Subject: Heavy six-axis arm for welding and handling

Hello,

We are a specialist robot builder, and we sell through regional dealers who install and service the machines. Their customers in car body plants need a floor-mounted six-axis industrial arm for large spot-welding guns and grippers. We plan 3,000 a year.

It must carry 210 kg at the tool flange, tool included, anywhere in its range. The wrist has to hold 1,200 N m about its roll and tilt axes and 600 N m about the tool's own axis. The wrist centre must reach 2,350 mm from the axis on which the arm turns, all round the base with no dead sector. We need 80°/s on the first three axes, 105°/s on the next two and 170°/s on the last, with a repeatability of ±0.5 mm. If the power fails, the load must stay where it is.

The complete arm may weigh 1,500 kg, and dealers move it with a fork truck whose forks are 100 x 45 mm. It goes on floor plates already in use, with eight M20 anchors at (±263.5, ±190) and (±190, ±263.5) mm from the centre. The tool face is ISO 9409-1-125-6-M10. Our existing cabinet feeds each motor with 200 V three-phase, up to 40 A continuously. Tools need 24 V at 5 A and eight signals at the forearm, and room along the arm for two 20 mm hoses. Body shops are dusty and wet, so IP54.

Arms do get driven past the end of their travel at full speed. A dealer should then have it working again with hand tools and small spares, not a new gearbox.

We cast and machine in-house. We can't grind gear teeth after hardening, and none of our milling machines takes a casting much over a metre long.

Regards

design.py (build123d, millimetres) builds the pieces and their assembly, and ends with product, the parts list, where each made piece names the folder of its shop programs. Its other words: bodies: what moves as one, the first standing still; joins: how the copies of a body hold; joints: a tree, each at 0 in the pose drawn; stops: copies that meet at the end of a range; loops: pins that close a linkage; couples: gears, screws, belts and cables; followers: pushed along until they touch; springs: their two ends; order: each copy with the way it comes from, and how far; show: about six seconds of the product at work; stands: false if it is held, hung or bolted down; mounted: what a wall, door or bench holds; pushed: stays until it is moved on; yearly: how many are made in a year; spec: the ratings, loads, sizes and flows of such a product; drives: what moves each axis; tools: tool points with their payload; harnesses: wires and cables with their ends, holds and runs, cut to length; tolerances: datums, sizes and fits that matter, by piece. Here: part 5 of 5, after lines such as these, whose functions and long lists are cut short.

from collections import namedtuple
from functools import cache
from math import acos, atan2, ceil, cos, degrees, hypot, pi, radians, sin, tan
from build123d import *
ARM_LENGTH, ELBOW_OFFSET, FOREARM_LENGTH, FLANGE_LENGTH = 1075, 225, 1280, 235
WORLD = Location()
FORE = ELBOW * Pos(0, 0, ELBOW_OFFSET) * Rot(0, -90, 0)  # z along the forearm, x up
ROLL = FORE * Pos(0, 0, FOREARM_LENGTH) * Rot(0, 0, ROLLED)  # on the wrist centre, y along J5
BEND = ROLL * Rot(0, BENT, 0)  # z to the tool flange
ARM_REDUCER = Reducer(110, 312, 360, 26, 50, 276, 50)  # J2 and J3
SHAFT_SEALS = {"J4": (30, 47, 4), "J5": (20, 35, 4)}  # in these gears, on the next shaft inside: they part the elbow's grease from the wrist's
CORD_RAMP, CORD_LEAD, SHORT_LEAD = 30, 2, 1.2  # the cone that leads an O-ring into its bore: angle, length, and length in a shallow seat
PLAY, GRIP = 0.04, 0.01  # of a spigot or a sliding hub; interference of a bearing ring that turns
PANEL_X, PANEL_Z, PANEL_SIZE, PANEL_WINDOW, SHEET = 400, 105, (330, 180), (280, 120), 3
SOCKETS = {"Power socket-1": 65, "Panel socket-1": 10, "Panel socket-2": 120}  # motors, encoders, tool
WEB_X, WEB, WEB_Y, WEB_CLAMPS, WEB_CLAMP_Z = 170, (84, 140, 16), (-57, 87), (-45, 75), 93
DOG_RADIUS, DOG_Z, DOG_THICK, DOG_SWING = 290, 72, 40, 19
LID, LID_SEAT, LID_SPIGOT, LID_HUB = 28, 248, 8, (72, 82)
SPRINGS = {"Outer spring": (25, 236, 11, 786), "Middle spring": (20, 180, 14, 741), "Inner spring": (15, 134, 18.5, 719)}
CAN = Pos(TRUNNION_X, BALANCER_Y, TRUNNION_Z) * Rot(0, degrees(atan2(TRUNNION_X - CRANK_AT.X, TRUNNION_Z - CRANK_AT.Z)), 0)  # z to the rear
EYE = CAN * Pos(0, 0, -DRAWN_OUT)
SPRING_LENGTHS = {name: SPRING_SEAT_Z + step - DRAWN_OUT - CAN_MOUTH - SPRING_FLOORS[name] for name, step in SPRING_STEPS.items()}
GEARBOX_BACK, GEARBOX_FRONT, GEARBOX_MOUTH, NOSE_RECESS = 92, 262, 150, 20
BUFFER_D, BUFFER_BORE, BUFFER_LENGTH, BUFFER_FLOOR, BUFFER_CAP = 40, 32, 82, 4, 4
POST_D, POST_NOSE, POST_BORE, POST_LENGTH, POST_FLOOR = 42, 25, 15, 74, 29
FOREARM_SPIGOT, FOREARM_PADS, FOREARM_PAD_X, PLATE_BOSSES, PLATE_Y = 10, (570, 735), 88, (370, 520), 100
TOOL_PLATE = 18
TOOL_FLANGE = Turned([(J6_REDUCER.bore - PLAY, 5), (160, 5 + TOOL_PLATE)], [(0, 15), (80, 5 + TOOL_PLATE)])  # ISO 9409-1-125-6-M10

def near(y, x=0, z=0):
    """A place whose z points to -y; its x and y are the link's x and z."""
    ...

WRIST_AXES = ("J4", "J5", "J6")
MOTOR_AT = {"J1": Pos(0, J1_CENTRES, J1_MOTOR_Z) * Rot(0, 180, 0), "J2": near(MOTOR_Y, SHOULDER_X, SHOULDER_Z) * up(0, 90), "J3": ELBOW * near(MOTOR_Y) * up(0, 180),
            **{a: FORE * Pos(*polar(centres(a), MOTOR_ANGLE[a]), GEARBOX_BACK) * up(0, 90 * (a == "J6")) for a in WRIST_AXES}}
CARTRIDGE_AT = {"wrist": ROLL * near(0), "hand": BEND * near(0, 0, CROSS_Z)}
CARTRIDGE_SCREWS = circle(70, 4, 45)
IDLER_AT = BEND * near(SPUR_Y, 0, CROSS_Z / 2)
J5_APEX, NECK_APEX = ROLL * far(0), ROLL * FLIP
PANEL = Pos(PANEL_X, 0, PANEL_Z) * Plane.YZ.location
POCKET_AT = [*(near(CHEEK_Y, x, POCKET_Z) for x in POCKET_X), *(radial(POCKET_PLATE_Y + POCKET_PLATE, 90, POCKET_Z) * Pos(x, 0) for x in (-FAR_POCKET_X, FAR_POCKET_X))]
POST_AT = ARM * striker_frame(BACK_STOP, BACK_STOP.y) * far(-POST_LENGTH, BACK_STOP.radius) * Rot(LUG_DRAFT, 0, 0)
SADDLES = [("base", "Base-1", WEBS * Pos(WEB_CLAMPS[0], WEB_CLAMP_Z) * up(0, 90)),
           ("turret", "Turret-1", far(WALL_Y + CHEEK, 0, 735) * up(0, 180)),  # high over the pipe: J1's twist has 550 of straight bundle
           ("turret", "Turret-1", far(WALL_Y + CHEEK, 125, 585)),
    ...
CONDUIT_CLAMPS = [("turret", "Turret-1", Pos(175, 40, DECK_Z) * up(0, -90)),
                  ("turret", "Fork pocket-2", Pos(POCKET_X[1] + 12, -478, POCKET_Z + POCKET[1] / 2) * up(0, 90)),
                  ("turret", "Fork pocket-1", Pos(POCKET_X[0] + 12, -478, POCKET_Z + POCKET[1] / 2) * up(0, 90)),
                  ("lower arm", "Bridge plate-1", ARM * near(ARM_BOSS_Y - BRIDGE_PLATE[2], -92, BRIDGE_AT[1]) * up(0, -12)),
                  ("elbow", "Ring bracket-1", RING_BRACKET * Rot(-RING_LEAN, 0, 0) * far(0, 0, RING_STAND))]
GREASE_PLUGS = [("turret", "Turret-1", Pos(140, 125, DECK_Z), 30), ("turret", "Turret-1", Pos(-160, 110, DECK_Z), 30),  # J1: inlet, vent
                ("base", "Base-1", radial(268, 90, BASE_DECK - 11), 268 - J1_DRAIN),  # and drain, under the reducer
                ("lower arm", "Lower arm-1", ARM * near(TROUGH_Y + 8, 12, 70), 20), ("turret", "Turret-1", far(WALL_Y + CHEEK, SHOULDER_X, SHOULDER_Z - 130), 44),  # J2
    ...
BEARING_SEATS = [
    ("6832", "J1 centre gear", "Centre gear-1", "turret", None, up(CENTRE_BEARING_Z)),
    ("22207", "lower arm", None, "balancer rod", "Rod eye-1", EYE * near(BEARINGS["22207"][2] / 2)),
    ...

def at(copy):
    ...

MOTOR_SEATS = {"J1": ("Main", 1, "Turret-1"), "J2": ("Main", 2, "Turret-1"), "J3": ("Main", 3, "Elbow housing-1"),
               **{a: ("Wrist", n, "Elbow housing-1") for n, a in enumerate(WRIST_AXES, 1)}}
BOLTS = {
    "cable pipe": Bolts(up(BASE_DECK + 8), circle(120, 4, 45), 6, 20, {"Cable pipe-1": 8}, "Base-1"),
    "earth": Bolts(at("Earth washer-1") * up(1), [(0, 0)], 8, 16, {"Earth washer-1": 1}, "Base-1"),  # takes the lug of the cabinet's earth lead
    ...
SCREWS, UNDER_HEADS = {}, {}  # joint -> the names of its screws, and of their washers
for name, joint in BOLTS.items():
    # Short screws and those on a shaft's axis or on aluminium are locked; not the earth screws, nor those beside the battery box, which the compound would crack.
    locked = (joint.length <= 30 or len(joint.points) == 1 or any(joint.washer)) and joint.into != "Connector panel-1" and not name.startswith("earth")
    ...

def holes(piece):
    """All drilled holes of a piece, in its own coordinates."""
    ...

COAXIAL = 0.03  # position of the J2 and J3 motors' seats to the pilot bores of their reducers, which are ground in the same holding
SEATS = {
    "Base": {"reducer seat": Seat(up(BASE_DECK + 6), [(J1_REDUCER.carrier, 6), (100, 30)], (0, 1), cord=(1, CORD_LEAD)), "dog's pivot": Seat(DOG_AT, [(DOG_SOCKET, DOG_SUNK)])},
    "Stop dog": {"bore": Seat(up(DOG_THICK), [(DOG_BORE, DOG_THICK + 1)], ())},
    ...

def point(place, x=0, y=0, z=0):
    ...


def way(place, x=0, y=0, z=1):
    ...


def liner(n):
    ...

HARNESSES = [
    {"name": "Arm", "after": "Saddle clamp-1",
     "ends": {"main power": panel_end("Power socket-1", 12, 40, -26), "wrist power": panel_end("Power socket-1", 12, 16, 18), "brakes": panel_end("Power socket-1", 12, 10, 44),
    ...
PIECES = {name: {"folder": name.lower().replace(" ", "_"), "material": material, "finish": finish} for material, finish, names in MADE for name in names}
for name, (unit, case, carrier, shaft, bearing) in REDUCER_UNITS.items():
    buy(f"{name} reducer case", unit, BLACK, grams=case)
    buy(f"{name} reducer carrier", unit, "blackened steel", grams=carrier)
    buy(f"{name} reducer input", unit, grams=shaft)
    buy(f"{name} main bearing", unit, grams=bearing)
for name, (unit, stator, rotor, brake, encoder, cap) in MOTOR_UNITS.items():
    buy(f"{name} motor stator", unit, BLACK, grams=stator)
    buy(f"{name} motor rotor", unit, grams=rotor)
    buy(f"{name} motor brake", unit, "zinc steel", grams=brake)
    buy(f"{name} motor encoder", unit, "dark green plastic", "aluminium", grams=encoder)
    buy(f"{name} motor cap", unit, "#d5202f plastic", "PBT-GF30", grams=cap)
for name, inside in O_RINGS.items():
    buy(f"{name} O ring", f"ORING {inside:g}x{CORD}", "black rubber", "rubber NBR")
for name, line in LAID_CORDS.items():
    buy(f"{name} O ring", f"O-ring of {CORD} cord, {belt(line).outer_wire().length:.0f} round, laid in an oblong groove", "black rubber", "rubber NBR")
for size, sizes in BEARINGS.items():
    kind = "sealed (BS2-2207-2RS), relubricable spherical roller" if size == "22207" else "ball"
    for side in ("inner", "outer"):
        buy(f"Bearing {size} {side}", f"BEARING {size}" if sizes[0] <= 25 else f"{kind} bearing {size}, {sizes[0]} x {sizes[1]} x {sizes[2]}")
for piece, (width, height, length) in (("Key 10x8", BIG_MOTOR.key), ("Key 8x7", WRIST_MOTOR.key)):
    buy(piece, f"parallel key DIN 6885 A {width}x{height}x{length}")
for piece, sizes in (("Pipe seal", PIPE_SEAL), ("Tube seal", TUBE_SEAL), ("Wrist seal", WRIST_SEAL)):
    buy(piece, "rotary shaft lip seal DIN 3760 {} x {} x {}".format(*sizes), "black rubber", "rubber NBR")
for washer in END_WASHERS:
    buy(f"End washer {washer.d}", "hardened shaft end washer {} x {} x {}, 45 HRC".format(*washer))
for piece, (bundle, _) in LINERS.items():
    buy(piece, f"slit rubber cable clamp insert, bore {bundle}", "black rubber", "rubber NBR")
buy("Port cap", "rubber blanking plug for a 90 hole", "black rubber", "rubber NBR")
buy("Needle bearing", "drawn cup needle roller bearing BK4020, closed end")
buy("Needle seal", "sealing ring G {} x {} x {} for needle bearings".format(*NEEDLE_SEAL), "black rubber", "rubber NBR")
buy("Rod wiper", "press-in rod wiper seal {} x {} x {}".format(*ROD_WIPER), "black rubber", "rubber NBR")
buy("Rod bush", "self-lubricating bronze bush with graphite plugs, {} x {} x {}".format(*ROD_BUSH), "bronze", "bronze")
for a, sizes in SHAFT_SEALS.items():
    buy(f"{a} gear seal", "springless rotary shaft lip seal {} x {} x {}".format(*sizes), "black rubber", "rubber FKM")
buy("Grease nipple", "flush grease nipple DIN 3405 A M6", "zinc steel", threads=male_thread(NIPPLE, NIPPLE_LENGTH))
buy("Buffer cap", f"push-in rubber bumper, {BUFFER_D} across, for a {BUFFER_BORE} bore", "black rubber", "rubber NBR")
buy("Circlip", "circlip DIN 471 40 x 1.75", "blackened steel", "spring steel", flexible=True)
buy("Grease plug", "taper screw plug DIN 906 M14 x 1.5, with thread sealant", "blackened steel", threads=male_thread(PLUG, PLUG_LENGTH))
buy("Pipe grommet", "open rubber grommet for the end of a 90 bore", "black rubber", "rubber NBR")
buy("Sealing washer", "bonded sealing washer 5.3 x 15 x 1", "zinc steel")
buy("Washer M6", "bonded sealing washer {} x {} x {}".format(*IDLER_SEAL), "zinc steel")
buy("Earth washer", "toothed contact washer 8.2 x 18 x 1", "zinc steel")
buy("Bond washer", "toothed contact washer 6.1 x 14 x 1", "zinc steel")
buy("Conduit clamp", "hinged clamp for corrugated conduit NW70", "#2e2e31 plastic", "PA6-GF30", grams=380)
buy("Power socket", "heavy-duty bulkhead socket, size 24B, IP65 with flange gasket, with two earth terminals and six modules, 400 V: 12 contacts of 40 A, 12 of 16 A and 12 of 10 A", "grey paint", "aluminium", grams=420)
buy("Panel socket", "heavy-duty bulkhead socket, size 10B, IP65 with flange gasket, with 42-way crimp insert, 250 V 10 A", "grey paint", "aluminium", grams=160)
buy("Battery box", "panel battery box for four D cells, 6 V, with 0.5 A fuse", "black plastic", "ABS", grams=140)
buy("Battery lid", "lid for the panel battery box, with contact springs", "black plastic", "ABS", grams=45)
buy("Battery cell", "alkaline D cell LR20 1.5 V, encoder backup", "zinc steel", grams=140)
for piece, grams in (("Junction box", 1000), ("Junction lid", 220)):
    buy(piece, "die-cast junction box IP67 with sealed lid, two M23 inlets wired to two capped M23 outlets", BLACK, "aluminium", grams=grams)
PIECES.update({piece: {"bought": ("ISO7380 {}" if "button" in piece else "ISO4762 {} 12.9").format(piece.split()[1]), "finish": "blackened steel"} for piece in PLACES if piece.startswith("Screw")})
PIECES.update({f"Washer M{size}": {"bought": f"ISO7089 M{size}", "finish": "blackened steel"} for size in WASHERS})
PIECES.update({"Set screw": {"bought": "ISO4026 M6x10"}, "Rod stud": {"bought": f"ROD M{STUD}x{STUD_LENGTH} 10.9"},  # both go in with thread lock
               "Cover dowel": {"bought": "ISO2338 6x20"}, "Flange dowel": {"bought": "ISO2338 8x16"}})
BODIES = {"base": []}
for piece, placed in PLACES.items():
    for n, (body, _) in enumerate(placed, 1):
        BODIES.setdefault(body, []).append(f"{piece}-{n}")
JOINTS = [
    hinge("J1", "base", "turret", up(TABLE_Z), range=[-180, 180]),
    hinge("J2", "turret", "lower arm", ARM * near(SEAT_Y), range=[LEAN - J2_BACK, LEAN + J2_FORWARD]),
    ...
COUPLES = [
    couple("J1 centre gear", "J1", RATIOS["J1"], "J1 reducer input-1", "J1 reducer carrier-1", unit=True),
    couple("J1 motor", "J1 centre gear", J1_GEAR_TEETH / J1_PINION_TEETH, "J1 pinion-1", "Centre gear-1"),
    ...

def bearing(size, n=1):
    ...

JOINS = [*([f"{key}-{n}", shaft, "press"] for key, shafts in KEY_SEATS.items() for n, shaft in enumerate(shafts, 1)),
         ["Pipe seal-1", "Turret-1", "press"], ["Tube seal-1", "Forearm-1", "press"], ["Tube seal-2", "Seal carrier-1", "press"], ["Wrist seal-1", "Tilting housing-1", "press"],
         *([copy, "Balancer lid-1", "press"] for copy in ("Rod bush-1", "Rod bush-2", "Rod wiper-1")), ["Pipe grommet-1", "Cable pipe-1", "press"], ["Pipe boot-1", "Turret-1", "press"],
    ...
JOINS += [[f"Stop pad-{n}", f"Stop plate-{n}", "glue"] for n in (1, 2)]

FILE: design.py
for k, (size, _, shaft, _, housing, _) in enumerate(BEARING_SEATS):
    rings = bearing(size, sum(seat[0] == size for seat in BEARING_SEATS[:k + 1]))
    JOINS += [[copy, seat, "press"] for copy, seat in zip(rings, (shaft, housing)) if seat]


# ================================================================ order of assembly
def put(names, place, travel, side=(0, 0, 1)):
    """A step that brings copies in from a side of a place."""
    return {"put": [names] if isinstance(names, str) else names, "from": way(place, *side), "travel": travel}


BACK = (0, 0, -1)


def drop(copy, travel, side=(0, 0, 1)):
    return put(copy, at(copy), travel, side)


def bolt(joint):
    return put(SCREWS[joint], BOLTS[joint].place, BOLTS[joint].length + 2)


def bolt_round(joint):
    """A circle of washers and screws round a neck goes in by thirds."""
    return [{**bolt(joint), "put": names[joint][k:k + 4]} for names in (UNDER_HEADS, SCREWS) if joint in names for k in (0, 4, 8)]


def group(name, first, *steps):
    return {"group": name, "steps": [{"put": [first] if isinstance(first, str) else first}, *steps]}


def reducer_parts(name, n=1):
    return [f"{name} reducer case-{n}", f"{name} reducer carrier-{n}", f"{name} main bearing-{2 * n - 1}", f"{name} main bearing-{2 * n}"] + [f"{name} reducer input-1"] * (name != "Arm")


def o_ring(copy):
    """It is stretched over the pilot into its groove."""
    return {"put": [copy], "in_place": "opened"}


def reducer_group(axis, *more):
    name, n = {"J2": ("Arm", 1), "J3": ("Arm", 2)}.get(axis, (axis, 1))
    return group(f"{axis} reducer", reducer_parts(name, n), o_ring(f"{name} reducer O ring-{n}"), drop(f"{name} carrier O ring-{n}", 10), *more)


def stop_steps(*numbers):
    return [step for n in numbers for step in (group(f"stop {n}", f"Stop plate-{n}", drop(f"Stop pad-{n}", 10)), put(f"@stop {n}", at(f"Stop plate-{n}"), 30), bolt(f"stop pad {n}"))]


def buffer_steps(*numbers):
    return [step for n in numbers for step in (drop(f"Stop buffer-{n}", 10), put(SCREWS[f"buffer {n}"], at(f"Stop buffer-{n}"), BUFFER_LENGTH + 20), drop(f"Buffer cap-{n}", 15))]


def motor_steps(axis):
    kind, n, _ = MOTOR_SEATS[axis]
    pinion = [f"Arm reducer input-{n - 1}"] if axis in ("J2", "J3") else [f"{axis} pinion-1", *BOLTS[f"{axis} pinion"].through]
    return [group(f"{axis} motor", [f"{kind} motor {part}-{n}" for part in ("stator", "rotor", "brake", "encoder", "cap")], o_ring(f"{kind} motor O ring-{n}"),
                  drop(f"Key {'10x8' if kind == 'Main' else '8x7'}-{n}", 20), *(drop(copy, 90) for copy in pinion), bolt(f"{axis} pinion")),
            put(f"@{axis} motor", MOTOR_AT[axis], 160, BACK), bolt(f"{axis} motor")]


def mitre_steps(n):
    return [drop(f"Mitre gear-{n}", 40, BACK), drop(f"End washer 20-{n}", 20, BACK), bolt(f"mitre gear {n}")]


def cross_steps(n, *before_screws):
    place = at(f"Cross cartridge-{n}")
    return [group(f"cross shaft {n}", f"Cross cartridge-{n}", put(bearing("6202", 2 * n - 1), place, 20, BACK), drop(f"Bearing spacer-{n}", 60), put(bearing("6202", 2 * n), place, 20),
                  drop(f"Cross shaft gear-{n}", 100), drop(f"Cross shim-{n}", 60, BACK), o_ring(f"Cartridge O ring-{n}"), *mitre_steps(n + 1)),
            put(f"@cross shaft {n}", place, 140), *before_screws, bolt(f"cross cartridge {n}")]


def saddle_steps(*numbers):  # the clamps stay loose until the harness lies in them
    steps = []
    for n in numbers:
        pair = liner(n), f"Saddle clamp-{n}"
        if SADDLES[n - 1][1] == "Base-1":  # in through the middle of the window
            steps += [{"put": [copy], "path": [[45, 0, 0], [0, 0, PANEL_Z - WEB_CLAMP_Z], [PANEL_X - WEB_X, 0, 0]]} for copy in pair]
        else:
            steps += [drop(copy, travel) for copy, travel in zip(pair, (20, 45))]
        steps.append(bolt(f"saddle {n}"))
    return steps


def screwed(copy, joint, travel=30, side=(0, 0, 1)):
    return [drop(copy, travel, side), bolt(joint)]


NEAR_SIDE = near(0)
ORDER = [
    # base and J1
    {"put": ["Base-1"]}, *screwed("Earth washer-1", "earth", 5), *buffer_steps(1, 2), drop("Stop dog-1", 50), *screwed("Dog pin-1", "dog pin", 90, BACK),
    group("cable pipe", "Cable pipe-1", o_ring("Pipe O ring-1"), drop("Pipe grommet-1", 20)), put("@cable pipe", WORLD, 100), bolt("cable pipe"),
    reducer_group("J1"), put("@J1 reducer", WORLD, 250), bolt("J1 carrier"),
    *screwed("Centre gear-1", "centre gear", 100), put(bearing("6832"), WORLD, 80),
    drop("Turret-1", 150), bolt("table"), drop("Pipe seal-1", 35, BACK), drop("Pipe boot-1", 25), *saddle_steps(2, 3, 4), *screwed("Conduit clamp-1", "conduit clamp 1"), *motor_steps("J1"),
    *screwed("Stop block-1", "stop block"), *buffer_steps(3),
    # shoulder
    reducer_group("J2"), put("@J2 reducer", NEAR_SIDE, 70), bolt("J2 case"),
    group("lower arm", "Lower arm-1", put([f"Port cap-{n}" for n in (1, 2, 3)], NEAR_SIDE, 20, BACK), drop("Back buffer-1", 10), put(SCREWS["back buffer"], POST_AT, POST_LENGTH + 20)),
    put("@lower arm", NEAR_SIDE, 70), bolt("J2 hub"), *motor_steps("J2"),
    # balancer: closed on a press, and pinned in with the arm upright and the rod drawn out by a jack
    group("rod", "Balancer rod-1", drop("Rod stud-1", 40, BACK), put("Rod eye-1", EYE, 40, BACK), put(bearing("22207"), NEAR_SIDE, 40), drop("Grease nipple-3", 10)),
    group("balancer", "Balancer lid-1", drop("Rod bush-1", 110), drop("Rod bush-2", 50), drop("Rod wiper-1", 20), put("@rod", CAN, 660, BACK),
          drop("Spring sleeve-1", 200, BACK), *(drop(f"{name}-1", 560) for name in reversed(SPRINGS)), *screwed("Spring seat-1", "spring seat"),
          drop("Balancer can-1", 620), bolt("balancer lid"), *screwed("Balancer cover-1", "balancer cover"),
          *(drop(f"Needle {part}-{n}", 30) for n in (1, 2) for part in ("bearing", "seal")), drop("Pin spacer-1", 20)),
    put("@balancer", CAN, 450),
    *(step for pin in ("Trunnion pin-1", "Trunnion pin-2", "Crank pin-1") for step in screwed(pin, pin, 125, BACK)), drop("Grease nipple-1", 10), drop("Grease nipple-2", 10),
    group("turret clamp", "Harness plate-1", *saddle_steps(5)), put("@turret clamp", WORLD, 80, (-1, 0, 0)), bolt("harness plate"),
    # elbow
    group("elbow", "Elbow housing-1", *(step for n in (1, 2) for step in screwed(f"Elbow buffer-{n}", f"elbow buffer {n}")),
          reducer_group("J3"), put("@J3 reducer", NEAR_SIDE, 70), bolt("J3 case")),
    put("@elbow", NEAR_SIDE, 70, BACK), bolt("J3 hub"), *motor_steps("J3"),
    # forearm, with the three shafts one inside the other; a fitting sleeve covers each shaft's splines while they pass the seals
    group("forearm", "Forearm-1", put("Tube seal-1", FORE, 40, BACK), put(bearing("6009"), FORE, 30, BACK),
          group("seal carrier", "Seal carrier-1", drop("Tube seal-2", 20), o_ring("J4 reducer O ring-2")), put("@seal carrier", FORE, 40),
          *(group(f"{a} gear", f"{a} gear-1", drop(f"{a} gear seal-1", 25, BACK)) for a in SHAFT_SEALS),
          *(step for n, (a, gear, size) in enumerate(zip(WRIST_AXES, ("@J4 gear", "@J5 gear", "J6 gear-1"), ("6006", "6004", "6005")), 1) for step in (
              put(f"{a} drive shaft-1", FORE, 1000), put(gear, FORE, 60, BACK), drop(f"Set screw-{n}", 20), put(bearing(size), FORE, 30, BACK)))),
    put("Forearm O ring-1", FORE, 10), put("@forearm", FORE, 160), *bolt_round("forearm"), *(step for a in WRIST_AXES for step in motor_steps(a)),
    reducer_group("J4"), put("@J4 reducer", FORE, 220), bolt("J4 case"),
    # wrist, built on the bench
    group("wrist", "Wrist body-1",
          group("pinion cartridge", "Pinion cartridge-1", put(bearing("6908", 1), ROLL, 20), put(bearing("6908", 2), ROLL, 90, BACK), put("J5 bevel pinion-1", ROLL, 190),
                put("Circlip-1", ROLL, 80, BACK), put(bearing("6902"), ROLL, 20), put(bearing("6804"), ROLL, 120, BACK),
                group("J6 stub", "J6 stub shaft-1", drop("J6 coupling-1", 40)), put("@J6 stub", ROLL, 250, BACK), *mitre_steps(1), drop("J5 coupling-1", 80), drop("Pinion shim-1", 250)),
          put("@pinion cartridge", ROLL, 270, BACK), bolt("pinion cartridge"), *stop_steps(1, 2),
          {"put": ["Tilting housing-1"], "path": [way(BEND, 0, -10, 0), way(BEND, 0, 0, 240)]},
          *cross_steps(1, drop("Wrist seal-1", 70), put(bearing("6816"), IDLER_AT, 60),
                       *({"put": [f"Sealing washer-{n}"], "path": [way(CARTRIDGE_AT["wrist"], *move) for move in ((0, 0, 1), (x / 10, y / 10, 0), (0, 0, 50))]} for n, (x, y) in enumerate(CARTRIDGE_SCREWS, 1))),
          *cross_steps(2),
          reducer_group("J5", drop("J5 bevel wheel-1", 40, BACK), drop("End washer 30-4", 20, BACK), bolt("J5 wheel")),
          put("@J5 reducer", J5_APEX, 130), bolt("J5 carrier"), drop("J5 cover-1", 30), put(UNDER_HEADS["J5 case"], J5_APEX, 15), bolt("J5 case"),
          group("gear cover", "Idler gear-1", put(bearing("6202", 5), IDLER_AT, 30), drop("Idler pin-1", 30, BACK), drop("Gear cover-1", 30), *screwed("Washer M6-1", "idler", 10), drop("Cover O ring-1", 40, BACK)),
          put(["Cover dowel-1", "Cover dowel-2"], IDLER_AT, 20), put("@gear cover", IDLER_AT, 40), bolt("gear cover"),
          reducer_group("J6", drop("Flange dowel-1", 20), *mitre_steps(4)),  # the dowel is pressed in with the carrier's back on an anvil, so the main bearings take no force
          put("@J6 reducer", BEND, 60), bolt("J6 case"), *screwed("Tool flange-1", "tool flange")),
    put("@wrist", ROLL, 130), *bolt_round("wrist"),
    # wiring, covers and dress pack
    *screwed("Harness bracket-1", "harness bracket"), *saddle_steps(6, 7, 8, 9),
    *screwed("Arm cover-1", "arm cover"), bolt("forearm pad"),

    *(drop(f"Grease plug-{n}", 20) for n in range(1, len(GREASE_PLUGS) + 1)),
    *screwed("Pocket plate-1", "pocket plate"), *(step for n, place in enumerate(POCKET_AT, 1) for step in (put(f"Fork pocket-{n}", place, 30), bolt(f"pocket {n}"))),
    *screwed("Bridge plate-1", "bridge plate"), *screwed("Ring bracket-1", "ring bracket"), *screwed("Junction plate-1", "junction plate"), *screwed("Junction box-1", "junction box"), drop("Junction lid-1", 10),
    *(step for n in range(2, len(CONDUIT_CLAMPS) + 1) for step in screwed(f"Conduit clamp-{n}", f"conduit clamp {n}")),
    # both harnesses come down through the boot with bare contacts, and are clamped through the base's window; the panel goes on last
    *saddle_steps(10), *screwed("Bond washer-2", "earth 2", 5), *saddle_steps(1),
    group("panel", "Connector panel-1", *(step for copy in SOCKETS for step in screwed(copy, copy)), *screwed("Bond washer-1", "earth 1", 5),
          group("battery box", "Battery box-1", drop("Battery O ring-1", 80, BACK)), put("@battery box", PANEL, 80), put([f"Battery cell-{n}" for n in (1, 2, 3, 4)], PANEL, 70),
          group("battery lid", "Battery lid-1", drop("Battery O ring-2", 10, BACK)), put("@battery lid", PANEL, 30), bolt("battery box")),
    drop("Panel O ring-1", 10), put("@panel", PANEL, 65), bolt("panel"),
]


SPIGOTS = {"Forearm": (GEARBOX_MOUTH, GEARBOX_FRONT - FOREARM_SPIGOT / 2), "Balancer lid": (LID_SEAT, LID_SPIGOT / 2)}


def fits(piece):
    """Seats up to 100 and the coaxial ones are cut to H7, the others to H8 and the spigots to h8; the screw holes round the balancer's spigot are placed closely."""
    seats = [{"at": point(seat.place, z=-top - CORD_LEAD - 1), "d": d, "size": "H7" if d <= 100 or d == ARM_REDUCER.body or seat.position == COAXIAL else "H8", "position": seat.position}
             for seat in SEATS[piece].values() for k, ((d, _), (_, top)) in enumerate(zip(seat.steps, [(0, 0), *seat.steps])) if k in seat.fitting]
    if piece in SPIGOTS:
        d, z = SPIGOTS[piece]
        seats.append({"at": [(d - PLAY) / 2, 0, z], "size": "h8"})
    return seats + [{"at": point(hole.place, z=-1.5), "d": hole.d, "position": 0.2} for hole in holes(piece) if piece.startswith("Balancer") and hole.kind != "flat"]


def datums(piece):
    """Turret and elbow are measured from the face and the pilot bore that seat the reducer of J2 or J3."""
    if "motor seat" not in SEATS[piece]:
        return {}
    seat = SEATS[piece]["reducer seat"]
    (recess, face), (pilot, floor) = seat.steps
    return {"datums": [point(seat.place, recess / 2 - 4, 0, -face), point(seat.place, pilot / 2, 0, -(face + floor) / 2)]}


DRIVES = {"J1": (4900, 12250, 95), "J2": (5400, 13500, 90), "J3": (5400, 13500, 95), "J4": (1470, 3670, 120), "J5": (1600, 4000, 120), "J6": (784, 1960, 190)}  # N m, N m, degrees a second

product = {
    "name": "Six-axis heavy payload industrial robot arm, 210 kg",
    "yearly": 3000,
    "pieces": PIECES,
    "bodies": BODIES,
    "joins": JOINS,
    "joints": JOINTS,
    "couples": COUPLES,
    "followers": [{"joint": "J1 dog", "between": ["Stop dog-1", "Turret-1"], "pushed": True}],
    "stops": [{"joint": "J1 dog", "at": angle, "between": ["Stop dog-1", f"Buffer cap-{n}"]} for n, angle in enumerate((0, -2 * DOG_SWING), 1)],
    "loops": [{"between": ["balancer rod", "lower arm"], "at": point(EYE), "axis": [0, 1, 0]}],
    "springs": [{"copy": f"{name}-1", "from": ["balancer", point(at(f"{name}-1"))], "to": ["balancer rod", point(at(f"{name}-1"), z=SPRING_LENGTHS[name])]} for name in SPRINGS],
    "drives": [{"joint": a, "by": ["{} motor {}-{}".format(MOTOR_SEATS[a][0], part, MOTOR_SEATS[a][1]) for part in ("stator", "rotor")], "rated": rated, "peak": peak, "speed": speed, "brake": True,
                **{"J5": {"with": "J4"}, "J6": {"with": "J5"}}.get(a, {})}  # the J6 motor turns with J4 as well
               for a, (rated, peak, speed) in DRIVES.items()],
    "tools": [{"on": "Tool flange-1", "at": point(BEND, z=FLANGE_LENGTH), "payload_kg": 210}],
    "tolerances": {**{piece: {"general": "ISO 2768-mK", **datums(piece), "features": fits(piece)} for piece in SEATS},
                   "Tool flange": {"general": "ISO 2768-mK", "features": [{"at": [0, 0, TOOL_FLANGE.outside[-1][1] - 3], "d": TOOL_FLANGE.inside[-1][0], "size": "H7", "position": 0.05},
                                                                          {"at": [TOOL_FLANGE.outside[-1][0] / 2, 0, TOOL_FLANGE.outside[-1][1] - TOOL_PLATE / 2], "size": "h8"}]},
                   "together": [["Tilting housing", "Gear cover"]]},
    "harnesses": HARNESSES,
    "order": ORDER,
    "show": [{"move": {"J2": 62, "J3": 30, "J4": -75, "J5": -119}, "seconds": 1.5},
             {"move": {"J1": 70, "J2": 25, "J3": 24, "J5": -150, "J6": 90}, "seconds": 1.5},
             {"move": {"J1": 100, "J2": 70, "J3": 55, "J4": 15, "J5": -40, "J6": -120}, "seconds": 1.6},
             {"move": {"J1": 0, "J2": 0, "J3": 0, "J4": 0, "J5": 0, "J6": 0}, "seconds": 1.8}],
    "stands": False,
    "mounted": ["Base-1"],
    "spec": {"grams": 1240000 + 25000,  # the arm, and an estimate for dress pack and fork pockets
             "volts": 200, "watts": 3000, "ip": 54, "mates": [["Tool flange-1", "PCD 125"]]},  # watts: the mean over a shift
}
